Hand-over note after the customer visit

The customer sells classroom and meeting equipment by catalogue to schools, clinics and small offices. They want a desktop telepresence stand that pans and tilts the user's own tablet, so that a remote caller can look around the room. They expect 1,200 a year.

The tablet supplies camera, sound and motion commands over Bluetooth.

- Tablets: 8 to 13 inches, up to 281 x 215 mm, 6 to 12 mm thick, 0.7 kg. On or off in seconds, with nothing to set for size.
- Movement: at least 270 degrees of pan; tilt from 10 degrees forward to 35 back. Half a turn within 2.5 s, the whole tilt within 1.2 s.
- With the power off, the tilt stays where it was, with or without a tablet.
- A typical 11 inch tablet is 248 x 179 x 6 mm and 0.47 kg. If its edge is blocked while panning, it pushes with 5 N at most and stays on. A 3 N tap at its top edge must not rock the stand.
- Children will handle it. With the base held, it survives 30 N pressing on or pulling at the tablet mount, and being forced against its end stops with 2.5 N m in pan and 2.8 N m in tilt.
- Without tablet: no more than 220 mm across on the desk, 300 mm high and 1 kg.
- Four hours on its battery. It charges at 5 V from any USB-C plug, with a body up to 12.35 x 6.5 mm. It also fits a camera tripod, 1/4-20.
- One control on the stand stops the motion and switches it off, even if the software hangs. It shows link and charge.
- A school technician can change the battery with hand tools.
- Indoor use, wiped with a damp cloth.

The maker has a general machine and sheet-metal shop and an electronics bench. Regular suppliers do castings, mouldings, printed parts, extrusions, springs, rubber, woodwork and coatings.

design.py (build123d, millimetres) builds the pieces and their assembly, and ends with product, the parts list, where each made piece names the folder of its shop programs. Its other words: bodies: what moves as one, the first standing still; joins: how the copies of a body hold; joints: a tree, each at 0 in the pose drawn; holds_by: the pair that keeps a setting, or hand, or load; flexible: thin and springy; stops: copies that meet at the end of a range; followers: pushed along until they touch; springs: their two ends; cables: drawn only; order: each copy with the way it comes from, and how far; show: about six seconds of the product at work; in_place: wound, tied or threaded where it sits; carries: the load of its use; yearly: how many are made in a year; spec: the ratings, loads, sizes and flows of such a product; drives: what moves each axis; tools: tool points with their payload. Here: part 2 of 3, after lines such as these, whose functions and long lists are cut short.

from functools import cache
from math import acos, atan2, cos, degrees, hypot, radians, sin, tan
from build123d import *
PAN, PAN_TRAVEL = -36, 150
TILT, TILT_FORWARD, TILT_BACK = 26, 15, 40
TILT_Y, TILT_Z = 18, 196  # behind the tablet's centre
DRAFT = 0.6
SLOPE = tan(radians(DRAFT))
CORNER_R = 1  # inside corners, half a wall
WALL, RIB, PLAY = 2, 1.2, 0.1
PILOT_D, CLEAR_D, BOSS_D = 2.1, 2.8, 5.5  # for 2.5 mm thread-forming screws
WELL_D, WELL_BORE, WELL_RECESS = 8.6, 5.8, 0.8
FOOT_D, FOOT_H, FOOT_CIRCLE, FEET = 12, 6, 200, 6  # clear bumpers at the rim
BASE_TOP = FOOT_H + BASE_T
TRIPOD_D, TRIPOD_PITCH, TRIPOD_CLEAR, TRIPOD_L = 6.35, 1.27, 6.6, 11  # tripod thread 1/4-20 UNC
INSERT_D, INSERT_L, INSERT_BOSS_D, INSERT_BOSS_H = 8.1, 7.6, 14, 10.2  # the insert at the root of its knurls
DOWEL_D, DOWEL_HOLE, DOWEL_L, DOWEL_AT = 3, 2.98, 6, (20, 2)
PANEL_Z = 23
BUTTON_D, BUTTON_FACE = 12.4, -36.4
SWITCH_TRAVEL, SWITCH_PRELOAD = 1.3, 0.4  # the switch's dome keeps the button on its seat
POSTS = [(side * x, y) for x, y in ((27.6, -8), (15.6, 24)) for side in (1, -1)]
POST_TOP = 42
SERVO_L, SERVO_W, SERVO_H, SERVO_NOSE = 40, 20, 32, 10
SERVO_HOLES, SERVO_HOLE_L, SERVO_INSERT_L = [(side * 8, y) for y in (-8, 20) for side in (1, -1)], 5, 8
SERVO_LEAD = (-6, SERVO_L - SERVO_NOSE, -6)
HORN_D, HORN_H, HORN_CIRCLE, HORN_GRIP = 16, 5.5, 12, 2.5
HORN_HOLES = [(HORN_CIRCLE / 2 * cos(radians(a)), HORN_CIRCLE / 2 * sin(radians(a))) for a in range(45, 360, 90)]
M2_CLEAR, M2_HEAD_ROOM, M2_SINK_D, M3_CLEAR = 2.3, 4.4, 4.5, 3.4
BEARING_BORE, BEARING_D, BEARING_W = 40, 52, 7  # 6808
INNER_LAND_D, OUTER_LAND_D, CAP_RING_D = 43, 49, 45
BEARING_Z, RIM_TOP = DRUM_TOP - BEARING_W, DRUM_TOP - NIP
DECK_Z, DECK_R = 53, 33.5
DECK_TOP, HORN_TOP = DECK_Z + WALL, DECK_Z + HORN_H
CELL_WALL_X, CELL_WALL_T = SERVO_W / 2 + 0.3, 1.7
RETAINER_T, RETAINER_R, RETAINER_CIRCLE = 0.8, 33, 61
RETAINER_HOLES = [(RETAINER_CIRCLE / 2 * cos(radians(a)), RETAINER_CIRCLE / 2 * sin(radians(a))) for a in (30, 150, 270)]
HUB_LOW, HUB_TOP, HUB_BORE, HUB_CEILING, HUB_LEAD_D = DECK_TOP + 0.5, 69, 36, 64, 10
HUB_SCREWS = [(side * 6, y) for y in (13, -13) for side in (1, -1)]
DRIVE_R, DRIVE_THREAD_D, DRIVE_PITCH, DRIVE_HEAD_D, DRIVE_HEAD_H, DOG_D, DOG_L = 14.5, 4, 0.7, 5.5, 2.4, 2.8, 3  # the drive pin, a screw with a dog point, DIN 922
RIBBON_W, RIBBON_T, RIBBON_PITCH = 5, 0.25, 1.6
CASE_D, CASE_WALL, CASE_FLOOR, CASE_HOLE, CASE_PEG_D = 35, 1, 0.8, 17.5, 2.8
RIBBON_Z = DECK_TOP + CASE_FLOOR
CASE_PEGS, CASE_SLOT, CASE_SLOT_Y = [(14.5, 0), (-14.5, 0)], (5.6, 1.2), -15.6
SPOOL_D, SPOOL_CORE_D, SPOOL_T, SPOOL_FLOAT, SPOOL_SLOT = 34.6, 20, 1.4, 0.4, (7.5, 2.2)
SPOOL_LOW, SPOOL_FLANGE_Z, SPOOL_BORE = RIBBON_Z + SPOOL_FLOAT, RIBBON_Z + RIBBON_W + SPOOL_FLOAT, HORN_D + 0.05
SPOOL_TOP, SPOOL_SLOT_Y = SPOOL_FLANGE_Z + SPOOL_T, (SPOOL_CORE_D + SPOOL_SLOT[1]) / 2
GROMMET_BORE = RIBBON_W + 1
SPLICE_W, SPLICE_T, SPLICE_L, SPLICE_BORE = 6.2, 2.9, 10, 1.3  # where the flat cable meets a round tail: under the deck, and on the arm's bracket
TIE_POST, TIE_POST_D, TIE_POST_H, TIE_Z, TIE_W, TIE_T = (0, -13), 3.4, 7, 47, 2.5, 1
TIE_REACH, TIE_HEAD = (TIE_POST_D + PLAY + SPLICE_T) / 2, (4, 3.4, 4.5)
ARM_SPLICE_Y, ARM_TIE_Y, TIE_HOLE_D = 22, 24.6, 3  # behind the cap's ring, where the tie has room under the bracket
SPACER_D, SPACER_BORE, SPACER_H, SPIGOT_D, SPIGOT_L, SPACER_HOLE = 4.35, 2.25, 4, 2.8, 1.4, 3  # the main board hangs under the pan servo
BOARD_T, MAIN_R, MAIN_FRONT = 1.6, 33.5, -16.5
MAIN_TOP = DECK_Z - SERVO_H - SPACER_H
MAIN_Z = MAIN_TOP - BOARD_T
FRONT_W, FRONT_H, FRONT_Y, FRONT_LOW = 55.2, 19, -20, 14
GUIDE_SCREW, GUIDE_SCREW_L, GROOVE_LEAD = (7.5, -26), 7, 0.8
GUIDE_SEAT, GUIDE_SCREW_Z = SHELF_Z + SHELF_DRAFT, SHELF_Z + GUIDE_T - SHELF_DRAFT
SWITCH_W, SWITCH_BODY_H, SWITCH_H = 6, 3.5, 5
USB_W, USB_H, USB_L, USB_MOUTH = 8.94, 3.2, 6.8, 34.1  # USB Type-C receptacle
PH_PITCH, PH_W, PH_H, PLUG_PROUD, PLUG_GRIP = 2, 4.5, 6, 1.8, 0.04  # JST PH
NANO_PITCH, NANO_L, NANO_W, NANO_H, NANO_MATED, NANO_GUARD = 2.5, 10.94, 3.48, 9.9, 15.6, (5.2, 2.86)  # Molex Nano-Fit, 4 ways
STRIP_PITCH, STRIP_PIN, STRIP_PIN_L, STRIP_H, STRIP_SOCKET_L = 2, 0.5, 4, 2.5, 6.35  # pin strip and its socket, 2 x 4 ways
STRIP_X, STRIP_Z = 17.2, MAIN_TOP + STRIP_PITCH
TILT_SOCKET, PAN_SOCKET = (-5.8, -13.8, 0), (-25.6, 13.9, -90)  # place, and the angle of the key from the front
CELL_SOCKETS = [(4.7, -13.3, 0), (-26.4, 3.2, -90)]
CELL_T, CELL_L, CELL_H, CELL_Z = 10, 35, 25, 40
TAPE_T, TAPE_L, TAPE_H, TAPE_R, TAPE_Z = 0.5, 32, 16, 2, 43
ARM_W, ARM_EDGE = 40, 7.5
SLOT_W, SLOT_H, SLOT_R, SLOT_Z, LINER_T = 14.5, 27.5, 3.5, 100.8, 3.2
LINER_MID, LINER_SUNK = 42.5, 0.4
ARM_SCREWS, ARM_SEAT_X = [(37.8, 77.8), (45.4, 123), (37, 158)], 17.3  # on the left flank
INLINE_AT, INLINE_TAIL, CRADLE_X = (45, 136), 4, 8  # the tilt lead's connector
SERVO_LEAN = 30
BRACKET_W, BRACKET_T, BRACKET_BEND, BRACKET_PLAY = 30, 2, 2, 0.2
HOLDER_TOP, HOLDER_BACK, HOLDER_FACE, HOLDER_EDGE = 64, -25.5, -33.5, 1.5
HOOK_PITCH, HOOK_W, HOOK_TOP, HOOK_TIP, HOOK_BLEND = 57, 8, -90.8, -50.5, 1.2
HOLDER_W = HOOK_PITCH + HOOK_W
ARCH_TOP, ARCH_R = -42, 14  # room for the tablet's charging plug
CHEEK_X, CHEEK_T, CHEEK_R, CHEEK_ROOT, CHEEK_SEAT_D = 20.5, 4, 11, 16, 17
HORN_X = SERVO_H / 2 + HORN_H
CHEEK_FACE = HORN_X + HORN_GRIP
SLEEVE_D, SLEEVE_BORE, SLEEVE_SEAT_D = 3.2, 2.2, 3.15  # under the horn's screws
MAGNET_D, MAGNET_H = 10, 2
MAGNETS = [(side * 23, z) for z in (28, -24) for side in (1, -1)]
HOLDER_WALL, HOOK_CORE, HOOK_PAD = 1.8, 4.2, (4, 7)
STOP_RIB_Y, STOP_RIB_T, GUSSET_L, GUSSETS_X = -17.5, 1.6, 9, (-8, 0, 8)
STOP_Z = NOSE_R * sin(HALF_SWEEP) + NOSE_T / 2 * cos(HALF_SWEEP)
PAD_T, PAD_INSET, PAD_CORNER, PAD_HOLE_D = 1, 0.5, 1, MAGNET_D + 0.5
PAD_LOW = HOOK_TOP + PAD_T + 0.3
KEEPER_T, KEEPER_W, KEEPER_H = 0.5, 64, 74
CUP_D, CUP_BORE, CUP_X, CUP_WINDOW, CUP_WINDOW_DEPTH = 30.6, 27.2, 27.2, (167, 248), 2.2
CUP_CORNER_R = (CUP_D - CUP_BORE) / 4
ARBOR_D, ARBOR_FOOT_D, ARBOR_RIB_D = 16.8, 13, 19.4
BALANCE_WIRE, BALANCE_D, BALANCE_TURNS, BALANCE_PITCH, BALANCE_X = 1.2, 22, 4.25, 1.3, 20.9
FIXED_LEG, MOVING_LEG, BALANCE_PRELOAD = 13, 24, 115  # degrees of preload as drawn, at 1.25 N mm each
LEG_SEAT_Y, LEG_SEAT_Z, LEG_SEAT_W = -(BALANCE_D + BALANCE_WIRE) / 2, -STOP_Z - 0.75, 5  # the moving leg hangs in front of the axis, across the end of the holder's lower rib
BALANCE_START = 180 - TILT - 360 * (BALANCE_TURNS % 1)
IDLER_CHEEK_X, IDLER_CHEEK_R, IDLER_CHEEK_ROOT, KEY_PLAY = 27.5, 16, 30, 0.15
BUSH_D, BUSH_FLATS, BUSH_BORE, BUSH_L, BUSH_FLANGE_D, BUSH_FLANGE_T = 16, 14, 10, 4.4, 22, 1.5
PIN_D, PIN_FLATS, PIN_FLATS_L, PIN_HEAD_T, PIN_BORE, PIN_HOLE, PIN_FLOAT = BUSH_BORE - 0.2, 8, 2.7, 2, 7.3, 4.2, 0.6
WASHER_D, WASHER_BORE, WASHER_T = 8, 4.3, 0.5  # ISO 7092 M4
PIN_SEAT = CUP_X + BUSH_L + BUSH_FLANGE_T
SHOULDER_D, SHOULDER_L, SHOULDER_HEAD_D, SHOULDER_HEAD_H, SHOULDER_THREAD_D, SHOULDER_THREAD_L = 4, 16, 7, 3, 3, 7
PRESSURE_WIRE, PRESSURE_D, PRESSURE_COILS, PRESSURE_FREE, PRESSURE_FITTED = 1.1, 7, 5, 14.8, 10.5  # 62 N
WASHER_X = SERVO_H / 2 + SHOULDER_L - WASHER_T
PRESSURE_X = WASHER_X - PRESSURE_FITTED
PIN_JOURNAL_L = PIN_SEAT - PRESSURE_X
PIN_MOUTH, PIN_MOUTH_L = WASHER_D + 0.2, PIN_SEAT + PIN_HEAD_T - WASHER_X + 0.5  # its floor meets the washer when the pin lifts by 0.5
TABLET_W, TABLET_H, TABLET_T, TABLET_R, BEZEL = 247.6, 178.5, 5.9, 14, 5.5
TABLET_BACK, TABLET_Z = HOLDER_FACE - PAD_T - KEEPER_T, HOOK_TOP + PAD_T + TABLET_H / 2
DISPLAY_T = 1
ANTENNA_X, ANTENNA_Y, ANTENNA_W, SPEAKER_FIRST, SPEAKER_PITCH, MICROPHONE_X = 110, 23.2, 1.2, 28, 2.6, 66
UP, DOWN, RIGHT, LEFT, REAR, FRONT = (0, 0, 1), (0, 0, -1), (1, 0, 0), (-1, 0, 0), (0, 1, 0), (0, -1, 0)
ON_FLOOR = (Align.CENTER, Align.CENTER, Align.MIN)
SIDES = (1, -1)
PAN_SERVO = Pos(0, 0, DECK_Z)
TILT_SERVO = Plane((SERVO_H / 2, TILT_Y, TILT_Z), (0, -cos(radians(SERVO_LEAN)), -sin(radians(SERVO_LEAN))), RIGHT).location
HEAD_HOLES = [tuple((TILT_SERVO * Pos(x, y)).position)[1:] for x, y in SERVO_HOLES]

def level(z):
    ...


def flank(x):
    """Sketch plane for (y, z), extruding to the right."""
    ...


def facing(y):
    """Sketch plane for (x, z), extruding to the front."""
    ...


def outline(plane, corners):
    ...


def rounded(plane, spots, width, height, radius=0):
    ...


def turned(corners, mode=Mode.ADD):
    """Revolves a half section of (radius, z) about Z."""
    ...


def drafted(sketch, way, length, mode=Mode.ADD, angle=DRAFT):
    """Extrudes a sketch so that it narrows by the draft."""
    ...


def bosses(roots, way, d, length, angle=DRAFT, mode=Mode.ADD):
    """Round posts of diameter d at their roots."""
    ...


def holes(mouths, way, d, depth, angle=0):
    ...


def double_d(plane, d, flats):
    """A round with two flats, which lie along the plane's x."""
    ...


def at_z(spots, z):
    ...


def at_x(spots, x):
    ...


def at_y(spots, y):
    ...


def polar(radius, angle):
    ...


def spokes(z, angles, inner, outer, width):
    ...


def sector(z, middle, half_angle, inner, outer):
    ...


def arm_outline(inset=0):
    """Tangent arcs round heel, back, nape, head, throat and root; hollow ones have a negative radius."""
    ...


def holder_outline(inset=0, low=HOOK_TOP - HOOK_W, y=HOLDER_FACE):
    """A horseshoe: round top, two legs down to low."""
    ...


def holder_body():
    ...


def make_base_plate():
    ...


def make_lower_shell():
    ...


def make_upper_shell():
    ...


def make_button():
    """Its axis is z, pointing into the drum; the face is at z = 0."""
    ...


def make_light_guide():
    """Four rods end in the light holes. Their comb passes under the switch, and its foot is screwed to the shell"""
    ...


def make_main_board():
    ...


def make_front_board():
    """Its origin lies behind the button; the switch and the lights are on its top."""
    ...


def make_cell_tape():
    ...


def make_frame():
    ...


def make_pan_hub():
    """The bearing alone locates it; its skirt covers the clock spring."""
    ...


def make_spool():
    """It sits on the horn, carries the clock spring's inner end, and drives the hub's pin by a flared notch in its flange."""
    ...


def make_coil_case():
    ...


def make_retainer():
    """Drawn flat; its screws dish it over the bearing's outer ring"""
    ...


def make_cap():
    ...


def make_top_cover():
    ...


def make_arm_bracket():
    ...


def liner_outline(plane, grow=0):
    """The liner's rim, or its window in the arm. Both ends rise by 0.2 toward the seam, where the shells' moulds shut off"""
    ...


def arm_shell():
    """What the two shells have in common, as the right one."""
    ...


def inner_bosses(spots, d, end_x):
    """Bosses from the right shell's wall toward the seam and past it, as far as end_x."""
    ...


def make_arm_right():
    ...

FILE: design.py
def make_arm_left():
    flank_x, servo_x, axis, rim = ARM_W / 2, SERVO_H / 2, [(TILT_Y, TILT_Z)], flank(CUP_X).shift_origin((CUP_X, TILT_Y, TILT_Z))
    with BuildPart() as shell:
        add(arm_shell())
        holes(at_x(ARM_SCREWS, flank_x), LEFT, WELL_BORE, flank_x - ARM_SEAT_X, 2 * DRAFT)
        holes(at_x(ARM_SCREWS, 0), RIGHT, CLEAR_D + 0.3, ARM_SEAT_X, DRAFT)
        # the balance spring's cup, with a slot for the fixed leg and a window whose upper end holds the moving leg until the holder pushes it off
        bosses(at_x(axis, flank_x - WALL), RIGHT, CUP_D, CUP_X - flank_x + WALL)
        wall = shell.faces().filter_by(GeomType.CONE).sort_by_distance((CUP_X, TILT_Y, TILT_Z))[0]
        fillet([e for e in wall.edges() if e.bounding_box().max.X < flank_x + PLAY], CUP_CORNER_R)
        # its room, round the spring's arbor
        with BuildPart(mode=Mode.SUBTRACT) as room:
            bosses(at_x(axis, CUP_X), LEFT, CUP_BORE, CUP_X - flank_x)
            holes(at_x(axis, flank_x), RIGHT, ARBOR_D, CUP_X - flank_x, DRAFT)
            fillet(room.edges().group_by(Axis.X)[0], CUP_CORNER_R)
        start, end = CUP_WINDOW
        extrude(rim * sector(0, (start + end) / 2, (end - start) / 2, BALANCE_D / 2, CUP_D), CUP_WINDOW_DEPTH, dir=LEFT, mode=Mode.SUBTRACT)
        with BuildSketch(rim) as slot:
            with Locations(Rot(0, 0, BALANCE_START) * Pos(BALANCE_D / 2 - PLAY, -FIXED_LEG / 2)):
                Rectangle(BALANCE_WIRE + 3.5 * PLAY, FIXED_LEG)
        drafted(slot.sketch, LEFT, CUP_X - flank_x, Mode.SUBTRACT)
        # seats for the servo
        add(inner_bosses(HEAD_HOLES[:2], M2_HEAD_ROOM + 2 * RIB, servo_x))
        holes(at_x(HEAD_HOLES[:2], flank_x + CUP_CORNER_R), LEFT, M2_HEAD_ROOM, WALL + CUP_CORNER_R, 2 * DRAFT)
        holes(at_x(HEAD_HOLES[:2], servo_x), RIGHT, M2_CLEAR, WALL)
        # the spring's arbor stands on the servo; the idler pin slides in it, and two flats keep it from turning
        add(inner_bosses(axis, ARBOR_FOOT_D, servo_x))
        # four ribs between the servo's screws keep the coils centred
        ribs = spokes(flank_x - CUP_X, range(SERVO_LEAN, 360, 90), ARBOR_D / 2 - 0.5, ARBOR_RIB_D / 2, RIB + 0.2)
        drafted(rim * ribs, RIGHT, CUP_X - flank_x)
        holes(at_x(axis, CUP_X), LEFT, BUSH_BORE + KEY_PLAY, CUP_X - PRESSURE_X + PIN_FLOAT, DRAFT)
        holes(at_x(axis, CUP_X), LEFT, BUSH_BORE + 0.8, 0.4, 45)
        extrude(double_d(rim.offset(PRESSURE_X - PIN_FLOAT - CUP_X), PIN_D + KEY_PLAY, PIN_FLATS + KEY_PLAY), PIN_FLATS_L, dir=LEFT, mode=Mode.SUBTRACT)
        holes(at_x(axis, servo_x), RIGHT, PIN_HOLE, WALL)
        mirror(about=Plane.YZ, mode=Mode.REPLACE)
    return shell.part


def make_slot_liner():
    middle, reach = facing(LINER_MID), 14
    with BuildPart() as liner:
        for way in (FRONT, REAR):
            drafted(liner_outline(middle), way, reach)
        extrude(arm_outline(LINER_SUNK), ARM_W, both=True, mode=Mode.INTERSECT)
        for way in (FRONT, REAR):
            drafted(rounded(middle, [(0, SLOT_Z)], SLOT_W, SLOT_H, SLOT_R), way, reach, Mode.SUBTRACT, -DRAFT)
        mouths = [e for e in liner.edges() if abs((e @ 0.5).X) < SLOT_W / 2 + 1 and abs((e @ 0.5).Z - SLOT_Z) < SLOT_H / 2 + 1 and min(abs((e @ t).Y - LINER_MID) for t in (0, 0.5, 1)) > 3]
        chamfer(mouths, 0.6)
        # ribs that stand between the shells' front and rear walls
        with BuildPart():
            for way in (FRONT, REAR):
                drafted(rounded(middle, [(side * (SLOT_W / 2 + LINER_T), SLOT_Z + up * 8) for side in SIDES for up in SIDES], 2.4, 1.5), way, reach)
            extrude(arm_outline(WALL + 0.2), ARM_W, both=True, mode=Mode.INTERSECT)
    return liner.part


# ---------------------------------------------------------------- tilt joint and holder

def cheek(side, inner_x, r, root):
    """A drafted lug that runs from the holder's back, on tangents, round the tilt axis."""
    tangent = degrees(atan2(root, HOLDER_BACK) - acos(r / hypot(root, HOLDER_BACK)))
    with BuildPart() as lug:
        with BuildSketch(flank(0)):
            Circle(r)
            Polygon((HOLDER_BACK - 1, root), (HOLDER_BACK - 1, -root), polar(r, -tangent), polar(r, tangent), align=None)
        extrude(amount=HOLDER_W, both=True)
        drafted(rounded(facing(HOLDER_BACK - 1), [(side * (inner_x + CHEEK_T / 2), 0)], CHEEK_T, 3 * root), REAR, r - HOLDER_BACK + 2, Mode.INTERSECT)
    return lug.part


def cheek_holes(side):
    """On the right a spot face with seats for four sleeves; on the left the friction bush's hole with its two flats."""
    with BuildPart() as cut:
        if side > 0:
            bosses([(CHEEK_FACE, 0, 0)], RIGHT, CHEEK_SEAT_D, 1, 0)
            bosses(at_x(HORN_HOLES, CHEEK_FACE), LEFT, SLEEVE_SEAT_D, CHEEK_FACE - CHEEK_X, 0)
        else:
            extrude(double_d(flank(-IDLER_CHEEK_X), BUSH_D + KEY_PLAY, BUSH_FLATS + KEY_PLAY), CHEEK_T, dir=LEFT)
    return cut.part


def make_holder():
    depth, left, right = HOLDER_BACK - HOLDER_FACE - WALL, -IDLER_CHEEK_X - 1, CHEEK_X + 1
    with BuildPart() as holder:
        add(holder_body())
        # cored from the front, with ribs and four magnet seats
        with BuildPart(mode=Mode.SUBTRACT) as room:
            drafted(holder_outline(HOLDER_WALL, HOOK_TOP + WALL), REAR, depth)
            fillet(room.faces().sort_by(Axis.Y)[-1].edges(), HOLDER_WALL / 2)
            floor = facing(HOLDER_FACE + depth)
            drafted(rounded(floor, [(0, z) for z in (MAGNETS[0][1], MAGNETS[2][1], 2, 48)], HOLDER_W, RIB), FRONT, depth, Mode.SUBTRACT)
            drafted(rounded(floor, [(0, 11)], RIB, HOLDER_TOP - ARCH_TOP), FRONT, depth, Mode.SUBTRACT)
            bosses(at_y(MAGNETS, HOLDER_FACE + depth), FRONT, MAGNET_D + 2.4, depth, DRAFT, Mode.SUBTRACT)
        holes(at_y(MAGNETS, HOLDER_FACE), REAR, MAGNET_D + 0.2, MAGNET_H - PAD_T, DRAFT)
        holes(at_y(MAGNETS, HOLDER_FACE), REAR, MAGNET_D - 3, depth, DRAFT)
        # the hooks are cored from behind
        cores = [(side * HOOK_PITCH / 2, HOOK_TOP - HOOK_W / 2) for side in SIDES]
        drafted(rounded(facing(HOLDER_BACK), cores, HOOK_CORE, HOOK_CORE, 1), FRONT, HOLDER_BACK - HOOK_TIP - WALL, Mode.SUBTRACT)
        # two cheeks, tied by the stop ribs
        add(cheek(1, CHEEK_X, CHEEK_R, CHEEK_ROOT))
        add(cheek(-1, IDLER_CHEEK_X, IDLER_CHEEK_R, IDLER_CHEEK_ROOT))
        # they are blended into the back, but for the left one's outer face, which ends in the rounded rim
        roots = holder.edges().filter_by(Axis.Z).filter_by_position(Axis.Y, HOLDER_BACK - PLAY, HOLDER_BACK + PLAY)
        fillet([e for e in roots if abs(e.center().Z) < PLAY and abs(e.center().X) < IDLER_CHEEK_X + PLAY], CORNER_R)
        for up in SIDES:
            with BuildPart() as rib:
                middle = [((left + right) / 2, up * (STOP_Z + 0.75))]
                extrude(rounded(facing(HOLDER_BACK), middle, right - left + WALL, 2 * WALL), WALL / 2)
                drafted(rounded(facing(HOLDER_BACK), middle, right - left, STOP_RIB_T), REAR, STOP_RIB_Y - HOLDER_BACK)
                fillet([edge for face in rib.faces() for wire in face.inner_wires() for edge in wire.edges().filter_by(Axis.X)], STOP_RIB_T / 2)
        # beside the left cheek the lower rib runs on: its end meets the balance spring's leg as the holder slides on, and winds it
        drafted(rounded(facing(HOLDER_BACK), [(left + LEG_SEAT_W / 2, LEG_SEAT_Z)], LEG_SEAT_W, STOP_RIB_T), REAR, LEG_SEAT_Y - HOLDER_BACK)
        # gussets behind the stop ribs
        for up in SIDES:
            with BuildPart():
                foot = up * (STOP_Z + 1)
                extrude(outline(flank(0), [(HOLDER_BACK, foot), (STOP_RIB_Y - 0.5, foot), (HOLDER_BACK, foot + up * GUSSET_L)]), CHEEK_X, both=True)
                with BuildPart(mode=Mode.INTERSECT):
                    drafted(rounded(facing(HOLDER_BACK), [(x, foot) for x in GUSSETS_X], RIB + 0.1, 3 * GUSSET_L), REAR, STOP_RIB_Y - HOLDER_BACK)
        for side in SIDES:
            add(cheek_holes(side), mode=Mode.SUBTRACT)
        # the horn slides into a seat in the right cheek
        with BuildPart(mode=Mode.SUBTRACT):
            with BuildSketch(flank(CHEEK_X - 1)):
                Circle(HORN_D / 2 + PLAY)
                Polygon(polar(HORN_D / 2 + PLAY, 95), polar(HORN_D / 2 + PLAY, -95), (CHEEK_R + 1, -HORN_D / 2 - 1.2), (CHEEK_R + 1, HORN_D / 2 + 1.2), align=None)
            extrude(amount=CHEEK_T)
            drafted(rounded(facing(-HORN_CIRCLE / 3 + 20), [(0, 0)], 2 * (HORN_X + 20 * SLOPE), 2 * CHEEK_R), FRONT, 30, Mode.INTERSECT)
    return holder.part


def make_face_pad():
    """Flat on z = 0; y runs up the holder"""
    with BuildPart() as pad:
        with BuildSketch():
            add(facing(0).to_local_coords(holder_outline(PAD_INSET, PAD_LOW, 0)))
            with Locations(*MAGNETS):
                Circle(PAD_HOLE_D / 2, mode=Mode.SUBTRACT)
        extrude(amount=PAD_T, dir=UP)
    return pad.part


def make_hook_pad():
    with BuildPart() as pad:
        extrude(rounded(level(0), [(0, 0)], *HOOK_PAD, PAD_CORNER), PAD_T)
    return pad.part


def make_tablet_plate():
    with BuildPart() as plate:
        extrude(rounded(level(0), [(0, 0)], KEEPER_W, KEEPER_H, 8), KEEPER_T)
    return plate.part


def make_idler_pin():
    """A thimble round the pressure spring. The head's underside is at z = 0 and the flats point up"""
    head, journal, tip = BUSH_FLANGE_D / 2, PIN_D / 2, PIN_JOURNAL_L + PIN_FLATS_L
    with BuildPart() as pin:
        turned([(0, -PIN_HEAD_T), (head - 0.4, -PIN_HEAD_T), (head, 0.4 - PIN_HEAD_T), (head, 0), (journal, 0), (journal, tip - 0.4), (journal - 0.4, tip), (0, tip)])
        with Locations(*[(0, side * (PIN_FLATS + PIN_D) / 2, PIN_JOURNAL_L) for side in SIDES]):
            Box(PIN_D, PIN_D, PIN_FLATS_L, align=ON_FLOOR, mode=Mode.SUBTRACT)
        holes([(0, 0, -PIN_HEAD_T)], UP, PIN_BORE, PIN_HEAD_T + PIN_JOURNAL_L)
        holes([(0, 0, -PIN_HEAD_T)], UP, PIN_MOUTH, PIN_MOUTH_L)
        holes([(0, 0, tip)], DOWN, PIN_HOLE, PIN_FLATS_L)
    return pin.part


def make_friction_bush():
    """Its two ends are the friction faces. The flange's outer face is at z = 0"""
    bore, barrel, flange, end = BUSH_BORE / 2, BUSH_D / 2, BUSH_FLANGE_D / 2, BUSH_FLANGE_T + BUSH_L
    with BuildPart() as bush:
        turned([(bore + 0.3, 0), (flange, 0), (flange, BUSH_FLANGE_T), (barrel, BUSH_FLANGE_T), (barrel, end - 0.3), (barrel - 0.3, end), (bore, end), (bore, 0.3)])
        with Locations(*[(0, side * (BUSH_FLATS + BUSH_D) / 2, BUSH_FLANGE_T) for side in SIDES]):
            Box(BUSH_D, BUSH_D, BUSH_L, align=ON_FLOOR, mode=Mode.SUBTRACT)
    return bush.part


def make_pressure_spring():
    return ring(PRESSURE_D - 2 * PRESSURE_WIRE, PRESSURE_D, PRESSURE_FITTED)


def make_balance_spring():
    """Left-handed about z, from its fixed leg on z = 0; a forward tilt winds it tighter."""
    r, height, end = BALANCE_D / 2, BALANCE_TURNS * BALANCE_PITCH, -360 * BALANCE_TURNS
    with BuildPart() as spring:
        with Locations((0, 0, -BALANCE_WIRE / 2 - 0.02)):
            add(ring(BALANCE_D - BALANCE_WIRE - 0.04, BALANCE_D + BALANCE_WIRE + 0.04, height + BALANCE_WIRE + 0.04))
        bosses([(r, 0, 0)], REAR, BALANCE_WIRE, FIXED_LEG, 0)
        bosses([(*polar(r, end), height)], (*polar(1, end - 90), 0), BALANCE_WIRE, MOVING_LEG, 0)
    return spring.part


# ---------------------------------------------------------------- bought parts

def make_servo_case():
    with BuildPart() as case:
        section = rounded(level(-SERVO_H), [(0, SERVO_L / 2 - SERVO_NOSE)], SERVO_W, SERVO_L, 2)
        extrude(section, SERVO_H)
        for z in (-11, -26):  # joints of gear case, middle and bottom
            with BuildSketch(level(z)):
                with Locations((0, SERVO_L / 2 - SERVO_NOSE)):
                    RectangleRounded(SERVO_W + 1, SERVO_L + 1, 2)
                    RectangleRounded(SERVO_W - 0.6, SERVO_L - 0.6, 1.7, mode=Mode.SUBTRACT)
            extrude(amount=0.4, mode=Mode.SUBTRACT)
        holes([(0, 0, 0)], DOWN, 6, 4)
        holes(at_z(SERVO_HOLES, 0), DOWN, 2, SERVO_HOLE_L)
        holes(at_z(SERVO_HOLES, -SERVO_H), UP, 2, SERVO_HOLE_L)
        holes([(0, 0, -SERVO_H)], UP, SHOULDER_THREAD_D, SERVO_INSERT_L)
        bosses([SERVO_LEAD], REAR, 3.6, 0.6, 0)
    return case.part


def make_servo_output():
    """The 25 tooth spline, its round horn and the horn's screw as one solid"""
    with BuildPart() as output:
        turned([(0, -4), (2.95, -4), (2.95, 0.4), (HORN_D / 2, 0.4), (HORN_D / 2, HORN_H - 0.3), (HORN_D / 2 - 0.3, HORN_H), (3.1, HORN_H), (3.1, 3), (2.7, 3), (2.7, HORN_H - 0.7), (0, HORN_H - 0.5)])
        holes(at_z(HORN_HOLES, HORN_H), DOWN, 2, HORN_H - 0.4)
    return output.part


def ring(bore, d, width, edge=0):
    with BuildPart() as part:
        Cylinder(d / 2, width, align=ON_FLOOR)
        holes([(0, 0, 0)], UP, bore, width)
        if edge:
            chamfer(part.edges().filter_by(GeomType.CIRCLE), edge)
    return part.part


def make_pan_bearing_inner():
    return ring(BEARING_BORE, INNER_LAND_D + 0.4, BEARING_W, 0.3)


def make_pan_bearing_outer():
    """One solid with its balls and shields"""
    shield, land, r, w = INNER_LAND_D / 2 + 0.25, OUTER_LAND_D / 2 - 0.2, BEARING_D / 2, BEARING_W
    with BuildPart() as outer:
        turned([(shield, 0.5), (land, 0.5), (land, 0), (r - 0.3, 0), (r, 0.3), (r, w - 0.3), (r - 0.3, w), (land, w), (land, w - 0.5), (shield, w - 0.5)])
    return outer.part


def make_shoulder_screw():
    shank, thread, head, tip = SHOULDER_D / 2 - 0.01, SHOULDER_THREAD_D / 2, SHOULDER_HEAD_D / 2, -SHOULDER_L - SHOULDER_THREAD_L
    with BuildPart() as screw:
        turned([(0, tip), (thread - 0.35, tip), (thread, tip + 0.35), (thread, -SHOULDER_L), (shank, -SHOULDER_L), (shank, 0), (head, 0),
                (head, SHOULDER_HEAD_H - 0.4), (head - 0.4, SHOULDER_HEAD_H), (0, SHOULDER_HEAD_H)])
        with BuildSketch(level(SHOULDER_HEAD_H)):
            RegularPolygon(1, 6, major_radius=False)
        extrude(amount=-2, mode=Mode.SUBTRACT)
    return screw.part


def make_drive_pin():
    head, thread, dog, shoulder = DRIVE_HEAD_D / 2, DRIVE_THREAD_D / 2, DOG_D / 2, HUB_CEILING - HUB_TOP
    tip = shoulder - DOG_L
    with BuildPart() as screw:
        turned([(0, tip), (dog - 0.3, tip), (dog, tip + 0.3), (dog, shoulder), (thread - 0.4, shoulder), (thread, shoulder + 0.4), (thread, 0), (head, 0),
                (head, DRIVE_HEAD_H - 0.3), (head - 0.3, DRIVE_HEAD_H), (0, DRIVE_HEAD_H)])
        extrude(rounded(level(DRIVE_HEAD_H), [(0, 0)], 0.6, 2 * DRIVE_HEAD_D), -DRIVE_HEAD_H / 2, mode=Mode.SUBTRACT)
    return screw.part


def make_board_spacer():
    with BuildPart() as spacer:
        bosses([(0, 0, 0)], UP, SPACER_D, SPACER_H, 0)
        bosses([(0, 0, 0)], DOWN, SPIGOT_D, SPIGOT_L, 0)
        holes([(0, 0, SPACER_H)], DOWN, SPACER_BORE, SPACER_H + SPIGOT_L)
    return spacer.part


def cross_recess(top, span, depth):
    for plane in (Plane.XZ, Plane.YZ):
        extrude(outline(plane, [(-span / 2, top), (-span / 6, top - depth), (span / 6, top - depth), (span / 2, top)]), span / 9, both=True, mode=Mode.SUBTRACT)


def pan_screw(d, length, head_d, head_h, point=False):
    tip = [(0.1 * d, -length), (d / 2, 0.8 * d - length)] if point else [(0.38 * d, -length), (d / 2, 0.12 * d - length)]
    with BuildPart() as screw:
        turned([(0, -length), *tip, (d / 2, 0), (head_d / 2, 0), (head_d / 2, head_h), (0, head_h)])
        fillet(screw.edges().group_by(Axis.Z)[-1], 0.5 * head_h)
        cross_recess(head_h, 0.55 * head_d, 0.6 * head_h)
    return screw.part


def make_pan_servo_screw():
    with BuildPart() as screw:
        turned([(0, -6), (0.8, -6), (1, -5.8), (1, -1.24), (2.24, 0), (0, 0)])
        with BuildSketch():
            RegularPolygon(0.65, 6, major_radius=False)
        extrude(amount=-0.9, mode=Mode.SUBTRACT)
    return screw.part


def make_base_screw():
    """Tripod screw; its ring lies folded round the head."""
    with BuildPart() as screw:
        turned([(0, -3.6), (6.5, -3.6), (6.5, -1.2), (10, -1.2), (10, 0), (TRIPOD_D / 2, 0), (TRIPOD_D / 2, TRIPOD_L - 0.6), (TRIPOD_D / 2 - 0.6, TRIPOD_L), (0, TRIPOD_L)])
        with Locations((0, 0, -2.1)):
            Torus(8.6, 1, major_angle=180)
        with Locations((0, 0, -3.6)):
            Box(1.6, 14, 1.5, align=ON_FLOOR, mode=Mode.SUBTRACT)
    return screw.part


def make_foot():
    with BuildPart() as foot:
        turned([(0, 0), (FOOT_D / 2, 0), (FOOT_D / 2 - 0.95, -FOOT_H), (0, -FOOT_H)])
    return foot.part


def puck(d, length, edge):
    with BuildPart() as part:
        Cylinder(d / 2, length, align=ON_FLOOR)
        chamfer(part.edges().filter_by(GeomType.CIRCLE), edge)
    return part.part


def make_cell():
    with BuildPart() as cell:
        Box(CELL_T, CELL_L, CELL_H)
        fillet(cell.edges().filter_by(Axis.Y), 2)
    return cell.part

def make_servo_socket():
    """A shrouded header with a key slot in its front wall."""
    length = 4 * PH_PITCH - 0.1
    with BuildPart() as header:
        Box(length, PH_W, PH_H, align=ON_FLOOR)
        extrude(rounded(level(1.5), [(0, 0)], length - 1, PH_W - 1), PH_H, mode=Mode.SUBTRACT)
        extrude(rounded(level(1.5), [(0, -PH_W / 2)], 2, 1.2), PH_H, mode=Mode.SUBTRACT)
    return header.part


def make_servo_plug():
    """Its keyed housing, drawn as it sits in the header."""
    length = 4 * PH_PITCH - 0.1
    with BuildPart() as housing:
        extrude(rounded(level(1.5), [(0, 0)], length - 1 + PLUG_GRIP, PH_W - 1), PH_H - 1.5)
        extrude(rounded(level(1.5), [(0, 0.5 - PH_W / 2)], 1.8, 0.9), PH_H - 1.5)
        extrude(rounded(level(PH_H), [(0, 0)], length, PH_W - 0.6), PLUG_PROUD)
    return housing.part


def make_cell_socket():
    """A shrouded header; the plug's latch goes into the guard on its front."""
    guard = [(0, -(NANO_W + NANO_GUARD[1]) / 2)]
    with BuildPart() as header:
        Box(NANO_L, NANO_W, NANO_H, align=ON_FLOOR)
        extrude(rounded(level(0), guard, *NANO_GUARD), NANO_H)
        extrude(rounded(level(NANO_H), [(0, 0)], NANO_L - 1, NANO_W - 1), -7, mode=Mode.SUBTRACT)
        extrude(rounded(level(NANO_H), guard, NANO_GUARD[0] - 1, NANO_GUARD[1] - 1), -7, mode=Mode.SUBTRACT)
    return header.part


def make_cell_plug():
    """Its housing with the thumb latch, drawn as it sits in the header."""
    latch_y = -(NANO_W + NANO_GUARD[1]) / 2
    with BuildPart() as housing:
        extrude(rounded(level(NANO_H), [(0, 0)], NANO_L - 1 + PLUG_GRIP, NANO_W - 1), -7)
        extrude(rounded(level(NANO_H), [(0, 0)], NANO_L, NANO_W), NANO_MATED - NANO_H)
        extrude(rounded(level(NANO_H - 4), [(0, latch_y)], 3.6, 1), NANO_MATED - NANO_H + 3)
        extrude(rounded(level(NANO_H + 1), [(0, latch_y / 2)], 3.6, -latch_y), 1)
    return housing.part


def strip_pins(grip=0):
    with BuildSketch(level(STRIP_H)) as pins:
        with GridLocations(STRIP_PITCH, STRIP_PITCH, 4, 2):
            Rectangle(STRIP_PIN + grip, STRIP_PIN)
    return pins.sketch


def make_panel_header():
    with BuildPart() as header:
        Box(4 * STRIP_PITCH, 2 * STRIP_PITCH, STRIP_H, align=ON_FLOOR)
        extrude(strip_pins(PLUG_GRIP), STRIP_PIN_L)
    return header.part


def make_panel_socket():
    """Drawn as it sits on the pin strip."""
    with BuildPart() as housing:
        extrude(rounded(level(STRIP_H), [(0, 0)], 4 * STRIP_PITCH, 2 * STRIP_PITCH), STRIP_SOCKET_L)
        extrude(strip_pins(), STRIP_PIN_L + 0.5, mode=Mode.SUBTRACT)
    return housing.part


def make_inline_socket():
    """The header's shroud, with the crimps' housing behind it."""
    with BuildPart() as housing:
        add(make_servo_socket())
        extrude(housing.faces().sort_by(Axis.Z)[0], INLINE_TAIL)
    return housing.part


def make_cable_tie():
    """Drawn tight round its post and the splice beside it; the tail is cut off."""
    with BuildPart() as tie:
        for grow, mode in ((TIE_T, Mode.ADD), (0, Mode.SUBTRACT)):
            with BuildSketch():
                Circle(TIE_POST_D / 2 + grow)
                with Locations((TIE_REACH, 0)):
                    SlotOverall(SPLICE_W + 2 * grow, SPLICE_T + 2 * grow, rotation=90)
                make_hull()
            extrude(amount=TIE_W, mode=mode)
        with Locations((TIE_REACH, -SPLICE_W / 2 - 2, TIE_W / 2)):
            Box(*TIE_HEAD)
    return tie.part


def make_splice_tie():
    """Drawn tight round the splice and through the bracket's floor, whose underside is at y = 0; the tail is cut off."""
    height = BRACKET_T + SPLICE_T
    with BuildPart() as tie:
        for grow, mode in ((TIE_T, Mode.ADD), (0, Mode.SUBTRACT)):
            with BuildSketch() as loop:
                with Locations((0, height / 2)):
                    Rectangle(SPLICE_W + 2 * grow, height + 2 * grow)
                fillet(loop.vertices().group_by(Axis.Y)[-1], SPLICE_T / 2 + grow)
                fillet(loop.vertices().group_by(Axis.Y)[0], PLAY + grow)
            extrude(amount=TIE_W / 2, both=True, mode=mode)
        with Locations((-SPLICE_W / 2 - 2.2, height - 0.5, 0)):
            Box(*TIE_HEAD)
    return tie.part


def make_splice_sleeve():
    """Each of the three soldered joints has a thin sleeve of its own; the outer one's glue grips both cables. As shrunk, and as one solid"""
    with BuildPart() as sleeve:
        with BuildSketch():
            SlotOverall(SPLICE_W, SPLICE_T)
            with GridLocations(RIBBON_PITCH, 0, 3, 1):
                Circle(SPLICE_BORE / 2, mode=Mode.SUBTRACT)
        extrude(amount=SPLICE_L / 2, both=True)
    return sleeve.part


def make_lead_grommet():
    """It lines the holes in hub and bracket, and is flared below for the flat cable's bend. Its slit is left off"""
    bore, r, height = GROMMET_BORE / 2, HUB_LEAD_D / 2 + PLAY / 4, HUB_TOP + BRACKET_T - HUB_CEILING
    with BuildPart() as grommet:
        turned([(r - 0.7, 0), (r - 0.3, 0), (r, 0.3), (r, height), (bore, height), (bore, height / 2)])
    return grommet.part


def make_ribbon_grommet():
    """Silicone, potted round the flat cable in the spool's slot."""
    with BuildPart() as grommet:
        with BuildSketch():
            SlotOverall(*SPOOL_SLOT)
            Rectangle(RIBBON_W, 2 * RIBBON_T, mode=Mode.SUBTRACT)
        extrude(amount=SPOOL_T)
    return grommet.part


def make_usb_socket():
    """Stands on z = 0, its mouth at y = 0."""
    with BuildPart() as shell:
        extrude(rounded(facing(0), [(0, USB_H / 2)], USB_W, USB_H, 1.3), USB_L)
        extrude(rounded(facing(0), [(0, USB_H / 2)], 8.34, 2.56, 1.1), 6.2, mode=Mode.SUBTRACT)
        extrude(rounded(facing(-1.5), [(0, USB_H / 2)], 6.69, 0.7), 4.7)
    return shell.part


def make_switch_body():
    with BuildPart() as body:
        Box(SWITCH_W, SWITCH_W, SWITCH_BODY_H, align=ON_FLOOR)
        holes([(0, 0, SWITCH_BODY_H)], DOWN, 3.6, 2 + SWITCH_TRAVEL)
    return body.part


def make_switch_plunger():
    with BuildPart() as plunger:
        bosses([(0, 0, SWITCH_H - SWITCH_PRELOAD)], DOWN, 3.5, SWITCH_H - SWITCH_BODY_H + 2, 0)
    return plunger.part


def make_tablet():
    """Its back is on z = 0; y runs up the screen."""
    with BuildPart() as tablet:
        extrude(rounded(level(0), [(0, 0)], TABLET_W, TABLET_H, TABLET_R), TABLET_T)
        fillet(tablet.edges().filter_by(Plane.XY), 0.6)
        extrude(rounded(level(TABLET_T - DISPLAY_T), [(0, 0)], TABLET_W - 2 * BEZEL, TABLET_H - 2 * BEZEL, TABLET_R - BEZEL), DISPLAY_T, mode=Mode.SUBTRACT)
        # charging port and speakers in the right edge, a microphone in the lower one
        extrude(rounded(flank(TABLET_W / 2 - 6), [(0, TABLET_T / 2)], 8.4, 2.6, 1.2), 6, mode=Mode.SUBTRACT)
        holes([(TABLET_W / 2, side * (SPEAKER_FIRST + SPEAKER_PITCH * k), TABLET_T / 2) for side in SIDES for k in range(12)], LEFT, 1.4, 2)
        holes([(MICROPHONE_X, -TABLET_H / 2, TABLET_T / 2)], REAR, 1.2, 2)
        # the antennas' seams across the frame
        with BuildSketch():
            with GridLocations(2 * ANTENNA_X, TABLET_H, 2, 2):
                Rectangle(ANTENNA_W, 0.6)
            with GridLocations(TABLET_W, 2 * ANTENNA_Y, 2, 2):
                Rectangle(0.6, ANTENNA_W)
        extrude(amount=TABLET_T, mode=Mode.SUBTRACT)
    return tablet.part


def make_tablet_display():
    with BuildPart() as display:
        extrude(rounded(level(TABLET_T - DISPLAY_T), [(0, 0)], TABLET_W - 2 * BEZEL, TABLET_H - 2 * BEZEL, TABLET_R - BEZEL), DISPLAY_T)
    return display.part


# ---------------------------------------------------------------- the product

ARM = Rot(0, 0, PAN)
HOLDER = ARM * Pos(0, TILT_Y, TILT_Z) * Rot(-TILT, 0, 0)
FRONT_BOARD = Plane((0, FRONT_Y + BOARD_T, PANEL_Z), RIGHT, FRONT).location
CELL_X = CELL_WALL_X + CELL_WALL_T - PLAY + TAPE_T + CELL_T / 2
SERVO_PLACES, CELL_PLACES = ([Pos(x, y, MAIN_TOP) * Rot(0, 0, angle) for x, y, angle in sockets] for sockets in ((PAN_SOCKET, TILT_SOCKET), CELL_SOCKETS))
INLINE_SOCKET = ARM * Plane((CRADLE_X - PH_W / 2, *INLINE_AT), FRONT, UP).location
DRUM_SPLICE = Pos(TIE_POST[0], TIE_POST[1] - TIE_REACH, DECK_Z - 2 * PLAY - SPLICE_L / 2)
ARM_SPLICE = ARM * Plane((0, ARM_SPLICE_Y, HUB_TOP + BRACKET_T + SPLICE_T / 2), RIGHT, REAR).location
PANEL_STRIP = Plane((STRIP_X, FRONT_Y + BOARD_T, STRIP_Z), RIGHT, REAR).location
TILT_AXIS = ARM * Pos(0, TILT_Y, TILT_Z)
BALANCE = TILT_AXIS * Plane((-BALANCE_X, 0, 0), (0, *polar(1, BALANCE_START)), LEFT).location


def pointing(at, way):
    """A place whose z axis points that way."""
    return Plane(at, z_dir=way).location


def on_holder(x, y, z):
    """A place on the holder's face for a flat piece."""
    return HOLDER * Plane((x, y, z), RIGHT, FRONT).location


if __name__ == "__main__":
    foot, cell, tape, hook_pad = make_foot(), make_cell(), make_cell_tape(), make_hook_pad()
    servo_case, servo_output, pan_servo_screw = make_servo_case(), make_servo_output(), make_pan_servo_screw()
    case_screw, arm_screw = pan_screw(2.5, 10, 4.8, 2.07, True), pan_screw(2.5, 25, 4.8, 2.07, True)
    servo_screw, board_screw, cap_screw = pan_screw(2, 6, 4, 1.6), pan_screw(2, 10, 4, 1.6), pan_screw(3, 8, 5.6, 2.4)
    servo_socket, servo_plug, cell_socket, cell_plug = make_servo_socket(), make_servo_plug(), make_cell_socket(), make_cell_plug()
    board_spacer, horn_sleeve = make_board_spacer(), ring(SLEEVE_BORE, SLEEVE_D, HORN_GRIP)
    magnet, splice_sleeve = puck(MAGNET_D, MAGNET_H, 0.2), make_splice_sleeve()
    assembly = Compound(children=[
        Pos(0, 0, FOOT_H) * make_base_plate(),  # Base plate-1
        *[Pos(*polar(FOOT_CIRCLE / 2, k * 360 / FEET), FOOT_H) * foot for k in range(FEET)],  # Foot
        Pos(*DOWEL_AT, FOOT_H) * puck(DOWEL_D, DOWEL_L, 0.3),  # Dowel-1
        Pos(0, 0, FOOT_H) * make_base_screw(),  # Base screw-1
        Pos(0, 0, BASE_TOP) * ring(TRIPOD_D, INSERT_D, INSERT_L),  # Tripod insert-1
        Pos() * make_lower_shell(),  # Lower shell-1
        Pos() * make_upper_shell(),  # Upper shell-1
        Plane((0, BUTTON_FACE, PANEL_Z), RIGHT, REAR).location * make_button(),  # Button-1
        Pos() * make_light_guide(),  # Light guide-1
        Pos(*GUIDE_SCREW, GUIDE_SCREW_Z) * pan_screw(2.5, GUIDE_SCREW_L, 4.8, 2.07, True),  # Guide screw-1
        Pos(0, 0, MAIN_Z) * make_main_board(),  # Main board-1
        *[Pos(*spot, MAIN_TOP) * board_spacer for spot in SERVO_HOLES],  # Board spacer
        *[pointing((*spot, MAIN_Z), DOWN) * board_screw for spot in SERVO_HOLES],  # Board screw
        Pos(0, USB_MOUTH, MAIN_TOP) * make_usb_socket(),  # USB socket-1
        *[place * servo_socket for place in SERVO_PLACES],  # Servo socket
        *[place * servo_plug for place in (*SERVO_PLACES, INLINE_SOCKET)],  # Servo plug
        INLINE_SOCKET * make_inline_socket(),  # Lead socket-1
        *[place * cell_socket for place in CELL_PLACES],  # Cell socket
        *[place * cell_plug for place in CELL_PLACES],  # Cell plug
        PANEL_STRIP * make_panel_socket(),  # Panel socket-1
        PANEL_STRIP * make_panel_header(),  # Panel header-1
        FRONT_BOARD * make_front_board(),  # Front board-1
        FRONT_BOARD * Pos(0, 0, BOARD_T) * make_switch_body(),  # Switch body-1
        FRONT_BOARD * Pos(0, 0, BOARD_T) * make_switch_plunger(),  # Switch plunger-1
        Pos() * make_frame(),  # Frame-1
        *[pointing((*spot, POST_TOP - WALL), DOWN) * case_screw for spot in POSTS],  # Frame screw
        *[Plane((side * (CELL_X - CELL_T / 2), 0, TAPE_Z), REAR, (-side, 0, 0)).location * tape for side in SIDES],  # Cell tape
        *[Pos(side * CELL_X, 0, CELL_Z) * cell for side in SIDES],  # Cell
        Pos(*TIE_POST, TIE_Z) * Rot(0, 0, -90) * make_cable_tie(),  # Cable tie-1
        *[place * splice_sleeve for place in (DRUM_SPLICE, ARM_SPLICE)],  # Splice sleeve
        PAN_SERVO * servo_case,  # Pan servo case-1
        PAN_SERVO * ARM * servo_output,  # Pan servo output-1
        *[Pos(*spot, DECK_TOP) * pan_servo_screw for spot in SERVO_HOLES],  # Pan servo screw
        Pos(0, 0, BEARING_Z) * make_pan_bearing_outer(),  # Pan bearing outer-1
        Pos(0, 0, BEARING_Z) * make_pan_bearing_inner(),  # Pan bearing inner-1
        Pos(0, 0, RIM_TOP) * make_retainer(),  # Retainer-1
        *[Pos(*spot, RIM_TOP + RETAINER_T) * case_screw for spot in RETAINER_HOLES],  # Retainer screw
        Pos() * make_coil_case(),  # Coil case-1
        ARM * make_spool(),  # Spool-1
        ARM * Pos(0, SPOOL_SLOT_Y, SPOOL_FLANGE_Z) * make_ribbon_grommet(),  # Ribbon grommet-1
        ARM * make_pan_hub(),  # Pan hub-1
        ARM * Pos(0, 0, HUB_CEILING) * make_lead_grommet(),  # Lead grommet-1
        ARM * Pos(0, -DRIVE_R, HUB_TOP) * make_drive_pin(),  # Drive pin-1
        *[ARM * Pos(*spot, HORN_TOP + HORN_GRIP) * servo_screw for spot in HORN_HOLES],  # Horn screw
        ARM * make_cap(),  # Cap-1
        ARM * make_arm_bracket(),  # Arm bracket-1
        *[ARM * Pos(*spot, HUB_TOP + BRACKET_T) * cap_screw for spot in HUB_SCREWS],  # Cap screw
        ARM * Plane((0, ARM_TIE_Y, HUB_TOP), RIGHT, FRONT).location * make_splice_tie(),  # Splice tie-1
        ARM * make_top_cover(),  # Top cover-1
        ARM * make_arm_right(),  # Arm shell right-1
        ARM * make_arm_left(),  # Arm shell left-1
        ARM * make_slot_liner(),  # Slot liner-1
        *[ARM * pointing((-ARM_SEAT_X, *spot), LEFT) * arm_screw for spot in ARM_SCREWS],  # Arm screw
        ARM * TILT_SERVO * servo_case,  # Tilt servo case-1
        HOLDER * flank(SERVO_H / 2).location * servo_output,  # Tilt servo output-1
        *[ARM * pointing((ARM_W / 2 - WALL, *spot), RIGHT) * servo_screw for spot in HEAD_HOLES],  # Tilt servo screw
        *[ARM * pointing((WALL - ARM_W / 2, *spot), LEFT) * servo_screw for spot in HEAD_HOLES[:2]],  # Tilt servo screw
        HOLDER * make_holder(),  # Holder-1
        *[HOLDER * pointing((CHEEK_FACE, *spot), RIGHT) * servo_screw for spot in HORN_HOLES],  # Horn screw
        *[HOLDER * pointing((HORN_X, *spot), RIGHT) * horn_sleeve for spot in HORN_HOLES],  # Horn sleeve
        BALANCE * make_balance_spring(),  # Balance spring-1
        HOLDER * flank(-PIN_SEAT).location * make_friction_bush(),  # Friction bush-1
        TILT_AXIS * flank(-PIN_SEAT).location * make_idler_pin(),  # Idler pin-1
        TILT_AXIS * pointing((-PRESSURE_X, 0, 0), LEFT) * make_pressure_spring(),  # Pressure spring-1
        TILT_AXIS * pointing((-WASHER_X, 0, 0), LEFT) * ring(WASHER_BORE, WASHER_D, WASHER_T),  # Spring seat-1
        TILT_AXIS * pointing((-WASHER_X - WASHER_T, 0, 0), LEFT) * make_shoulder_screw(),  # Shoulder screw-1
        *[on_holder(x, HOLDER_FACE - PAD_T + MAGNET_H, z) * magnet for x, z in MAGNETS],  # Magnet
        on_holder(0, HOLDER_FACE, 0) * make_face_pad(),  # Face pad-1
        *[HOLDER * Pos(side * HOOK_PITCH / 2, HOLDER_FACE, HOOK_TOP) * Rot(DRAFT, 0, 0) * Pos(0, -HOOK_PAD[1] / 2 - HOOK_BLEND) * hook_pad for side in SIDES],  # Hook pad
        on_holder(0, HOLDER_FACE - PAD_T, (MAGNETS[0][1] + MAGNETS[2][1]) / 2) * make_tablet_plate(),  # Tablet plate-1
        on_holder(0, TABLET_BACK, TABLET_Z) * make_tablet(),  # Tablet-1
        on_holder(0, TABLET_BACK, TABLET_Z) * make_tablet_display(),  # Tablet display-1
    ])


def spot_on(place, at):
    return [round(v, 3) for v in (place * Pos(*at)).position]


def way_on(place, way):
    return [round(v, 6) for v in ((place * Pos(*way)).position - place.position).normalized()]


def copies(name, last, first=1):
    return [f"{name}-{k}" for k in range(first, last + 1)]


def put(names, way, travel, place=Pos()):
    return {"put": [names] if isinstance(names, str) else names, "from": way_on(place, way), "travel": travel}


def along(body, *stations, place=None):
    """Stations of a lead, each (point, heading, step from core to core)."""
    place = place if place is not None else (ARM if body == "arm" else Pos())
    return [(body, place, *station) for station in stations]


def lead(d, colours, stations):
    """One cable for each core."""
    return [{"d": d, "finish": f"{colour} plastic",
             "through": [[body, spot_on(place, Vector(at) + Vector(step) * (k - (len(colours) - 1) / 2)), way_on(place, way)] for body, place, at, way, step in stations]}
            for k, colour in enumerate(colours)]


def tapped(d, pitch, mouths, depth):
    return [{"male": False, "d": d, "pitch": pitch, "from": [x, y, z], "to": [x, y, z + depth]} for x, y, z in mouths]


def clock_spring(count=29):
    """One conductor after the other of the flat cable: 296 mm lie between case and spool, which allow 2.9 to 4.4 turns; the range takes 3.1 to 4."""
    first, last, outer, inner = -108, PAN + 112 - 4 * 360, CASE_D / 2 - CASE_WALL - 0.35, SPOOL_CORE_D / 2 + 0.25
    across = (RIBBON_PITCH, 0, 0)
    stations = along("drum", *[((0, 0, z), UP, across) for z in (0, SPLICE_L / 2)], place=DRUM_SPLICE) + along("drum", ((0, CASE_SLOT_Y, DECK_TOP), UP, across))
    for k in range(count):
        angle, r = first + (last - first) * k / (count - 1), outer + (inner - outer) * k / (count - 1)
        stations += along("drum" if k < count / 2 else "arm", ((*polar(r, angle), RIBBON_Z + RIBBON_W / 2), (*polar(1, angle - 91), 0), (0, 0, RIBBON_PITCH)), place=Pos())
    # it goes on in one length: through the spool's slot, under the hub's roof and up the axis
    back, roof = (-RIBBON_PITCH, 0, 0), (SPOOL_TOP + HUB_CEILING) / 2
    stations += along("arm", *[((0, SPOOL_SLOT_Y, z), UP, back) for z in (SPOOL_FLANGE_Z + 0.2, SPOOL_TOP - 0.4)], *[((0, y, roof), FRONT, back) for y in (SPOOL_SLOT_Y - 1.1, 2.5)],
                      *[((0, 0, z), UP, back) for z in (roof + 2.5, HUB_TOP + 1)])
    return stations + along("arm", *[((0, 0, z), UP, back) for z in (2.5 - ARM_SPLICE_Y, 0)], place=ARM_SPLICE)


WHITE = "#f4f4f2 plastic"
CORE, SERVO_CORES = 1.15, ("black", "red", "yellow")  # pitch of fine-stranded 26 AWG cores; ground, supply, bus
CELL_CORE, CELL_CORES = 1.5, ("red", "black", "white", "white")  # 22 AWG; plus, minus, thermistor
SERVO_EXIT = tuple(Vector(SERVO_LEAD) + Vector(0, 0.6))
PLUG_TOP, CELL_PLUG_TOP = MAIN_TOP + PH_H + PLUG_PROUD, MAIN_TOP + NANO_MATED
SERVO = ("serial bus servo 40 x 20 x 36, 7.4 V, 275:1, 1.5 N m and 1.4 A at stall, current limit stored in its EEPROM, shuts off after 2 s of stall or at 70 C, "
         "12 bit magnetic encoder, M3 brass insert opposite the shaft")
PAN_LIMIT, TILT_LIMIT = 0.5, 0.5  # N m, stored in each servo with its address
PAN_SETTING, TILT_SETTING = ({"bought": f"{SERVO}; limit set to {limit} N m, {axis} address"} for axis, limit in (("pan", PAN_LIMIT), ("tilt", TILT_LIMIT)))
SERVO_CASE = {"bought": SERVO, "finish": "black plastic", "grams": 42,
              "threads": tapped(2, 0.4, at_z(SERVO_HOLES, 0), -SERVO_HOLE_L) + tapped(2, 0.4, at_z(SERVO_HOLES, -SERVO_H), SERVO_HOLE_L)
              + tapped(SHOULDER_THREAD_D, 0.5, [(0, 0, -SERVO_H)], SERVO_INSERT_L)}
SERVO_OUTPUT = {"bought": SERVO, "finish": "aluminium", "material": "aluminium 6061-T6", "grams": 4, "threads": tapped(2, 0.4, at_z(HORN_HOLES, HORN_H), 0.4 - HORN_H)}
PAN_BEARING = {"bought": "ball bearing 6808-ZZ, 40 x 52 x 7", "finish": "steel", "material": "bearing steel 100Cr6"}
SWITCH = {"bought": "long-travel tactile switch 6 x 6 x 5, 1.3 mm travel, 12 V 50 mA, 3.5 N, with rubber return dome", "finish": "black plastic", "grams": 0.15}
TABLET = {"bought": "11 inch tablet 247.6 x 178.5 x 5.9", "prop": True}
HOUSING, BLACK_HOUSING = {"finish": "#efe9d8 plastic", "material": "PA6"}, {"finish": "black plastic", "material": "PA6"}
ON_MAIN_BOARD = ["USB socket-1", *copies("Servo socket", 2), *copies("Cell socket", 2), "Panel socket-1", *copies("Board spacer", 4)]

product = {
    "name": "Tablet telepresence pan-tilt stand",
    "yearly": 1200,
    "pieces": {
        "Base plate": {"folder": "base_plate", "material": "aluminium 5052-H32", "finish": "aluminium"},
        "Lower shell": {"folder": "lower_shell", "material": "PC-ABS", "finish": WHITE},
        "Upper shell": {"folder": "upper_shell", "material": "PC-ABS", "finish": WHITE},
        "Button": {"folder": "button", "material": "PC-ABS", "finish": WHITE},
        "Light guide": {"folder": "light_guide", "material": "PC", "finish": "clear"},
        "Main board": {"folder": "main_board", "material": "FR4", "finish": "green plastic"},
        "Front board": {"folder": "front_board", "material": "FR4", "finish": "green plastic"},
        "Frame": {"folder": "frame", "material": "PBT-GF30", "finish": "black plastic"},
        "Cell tape": {"folder": "cell_tape", "material": "foam", "finish": "grey foam"},
        "Retainer": {"folder": "retainer", "material": "stainless spring steel 301", "finish": "stainless steel", "flexible": True},
        "Coil case": {"folder": "coil_case", "material": "acetal (POM)", "finish": "#e6e2d6 plastic"},
        "Spool": {"folder": "spool", "material": "aluminium 6061-T6", "finish": "aluminium"},
        "Arm bracket": {"folder": "arm_bracket", "material": "aluminium 5052-H32", "finish": "aluminium"},
        "Pan hub": {"folder": "pan_hub", "material": "aluminium 6061-T6", "finish": "aluminium",
                    "threads": tapped(3, 0.5, at_z(HUB_SCREWS, HUB_TOP), HUB_CEILING - HUB_TOP) + tapped(DRIVE_THREAD_D, DRIVE_PITCH, [(0, -DRIVE_R, HUB_TOP)], HUB_CEILING - HUB_TOP)},
        "Cap": {"folder": "cap", "material": "PC-ABS", "finish": WHITE},
        "Top cover": {"folder": "top_cover", "material": "PC-ABS", "finish": WHITE},
        "Arm shell right": {"folder": "arm_right", "material": "PC-ABS", "finish": WHITE},
        "Arm shell left": {"folder": "arm_left", "material": "PC-ABS", "finish": WHITE},
        "Slot liner": {"folder": "slot_liner", "material": "PC-ABS", "finish": WHITE},
        "Holder": {"folder": "holder", "material": "PC-ABS", "finish": WHITE},
        "Idler pin": {"folder": "idler_pin", "material": "aluminium 6061-T6", "finish": "aluminium"},
        "Friction bush": {"folder": "friction_bush", "material": "acetal (POM)", "finish": "#e6e2d6 plastic"},
        "Pressure spring": {"folder": "pressure_spring", "material": "spring steel", "finish": "steel"},
        "Balance spring": {"folder": "balance_spring", "material": "spring steel", "finish": "steel"},
        "Face pad": {"folder": "face_pad", "material": "rubber EPDM", "finish": "light grey rubber"},
        "Hook pad": {"folder": "hook_pad", "material": "rubber EPDM", "finish": "light grey rubber"},
        "Tablet plate": {"bought": "self-adhesive steel plate for magnetic mounts, 64 x 74 x 0.5", "material": "steel DC01", "finish": "zinc steel", "grams": 18},
        "Foot": {"bought": "FOOT 12x6", "finish": "clear"},
        "Dowel": {"bought": "ISO2338 3x6"},
        "Drive pin": {"bought": "slotted screw with small head and dog point DIN 922 M4 x 5, point 2.8 x 3, with locking patch", "material": "stainless steel 303", "finish": "stainless steel", "grams": 0.9,
                      "threads": [{"male": True, "d": DRIVE_THREAD_D, "pitch": DRIVE_PITCH, "from": [0, 0, 0], "to": [0, 0, HUB_CEILING - HUB_TOP]}]},
        "Base screw": {"bought": "tripod screw 1/4-20 UNC x 11 with folding ring", "finish": "stainless steel", "material": "stainless steel 304", "grams": 8,
                       "threads": [{"male": True, "d": TRIPOD_D, "pitch": TRIPOD_PITCH, "from": [0, 0, 0], "to": [0, 0, TRIPOD_L]}]},
        "Tripod insert": {"bought": "knurled heat-set insert 1/4-20 UNC x 7.6", "finish": "brass", "material": "brass C360", "grams": 1.6, "threads": tapped(TRIPOD_D, TRIPOD_PITCH, [(0, 0, 0)], INSERT_L)},
        "Board screw": {"bought": "ISO7045 M2x10"},
        "Board spacer": {"bought": "solder-in spacer 4.35 x 2.25 x 4, Wuerth WA-SMST 9774040943", "material": "steel", "finish": "tin", "grams": 0.35},
        "Frame screw": {"bought": "TAPPING 2.5x10"},
        "Guide screw": {"bought": f"TAPPING 2.5x{GUIDE_SCREW_L}"},
        "Retainer screw": {"bought": "TAPPING 2.5x10"},
        "Arm screw": {"bought": "TAPPING 2.5x25"},
        "Pan servo screw": {"bought": "ISO10642 M2x6"},  # with a nylon locking patch
        "Tilt servo screw": {"bought": "ISO7045 M2x6"},  # with a nylon locking patch
        "Horn screw": {"bought": "ISO7045 M2x6"},  # with a nylon locking patch
        "Horn sleeve": {"bought": "knurled compression limiter for M2, 3.2 x 2.2 x 2.5", "material": "brass C360", "finish": "brass", "grams": 0.1},
        "Cap screw": {"bought": "ISO7045 M3x8"},  # with a nylon locking patch
        "Shoulder screw": {"bought": "shoulder screw 4 x 16, M3, with hexagon socket and locking patch", "material": "stainless steel 304", "finish": "stainless steel", "grams": 2.8,
                           "threads": [{"male": True, "d": SHOULDER_THREAD_D, "pitch": 0.5, "from": [0, 0, -SHOULDER_L], "to": [0, 0, -SHOULDER_L - SHOULDER_THREAD_L]}]},
        "Spring seat": {"bought": "plain washer ISO 7092 M4, 4.3 x 8 x 0.5", "material": "stainless steel 304", "finish": "stainless steel", "grams": 0.14},
        "Pan servo case": SERVO_CASE | PAN_SETTING, "Pan servo output": SERVO_OUTPUT | PAN_SETTING,
        "Tilt servo case": SERVO_CASE | TILT_SETTING, "Tilt servo output": SERVO_OUTPUT | TILT_SETTING,
        "Pan bearing outer": {**PAN_BEARING, "grams": 21}, "Pan bearing inner": {**PAN_BEARING, "grams": 12},
        "Magnet": {"bought": "MAGNET 10x2"},  # neodymium, 7.5 N each on the thin plate; the tablet peels off with 6 N on the back of a side edge, 10 N on its front
        "Cell": {"bought": "lithium polymer pouch cell 102535, 3.7 V 850 mAh, 5 C, with 6 A protection circuit and 10k NTC thermistor on leads of its own", "finish": "aluminium", "grams": 16},
        "Switch body": SWITCH, "Switch plunger": SWITCH,
        "USB socket": {"bought": "USB-C receptacle GCT USB4125, 5 V 3 A", "finish": "nickel", "grams": 0.6},
        "Servo socket": {"bought": "JST PH header B3B-PH-K, 2 A", **HOUSING, "grams": 0.2},
        "Servo plug": {"bought": "JST PH plug PHR-3, 2 A", **HOUSING, "grams": 0.2},
        "Lead socket": {"bought": "in-line socket for a JST PH plug, 3 ways, 2 A", **HOUSING, "grams": 0.3},
        "Lead grommet": {"bought": "split rubber grommet, plain push-in type, 10 x 6 x 7", "material": "rubber EPDM", "finish": "black rubber", "grams": 0.35},
        "Splice sleeve": {"bought": "adhesive-lined polyolefin heat-shrink sleeve 9/3 x 10, over three thin sleeves 1.6/0.8", "material": "LDPE", "finish": "black plastic", "grams": 0.15},
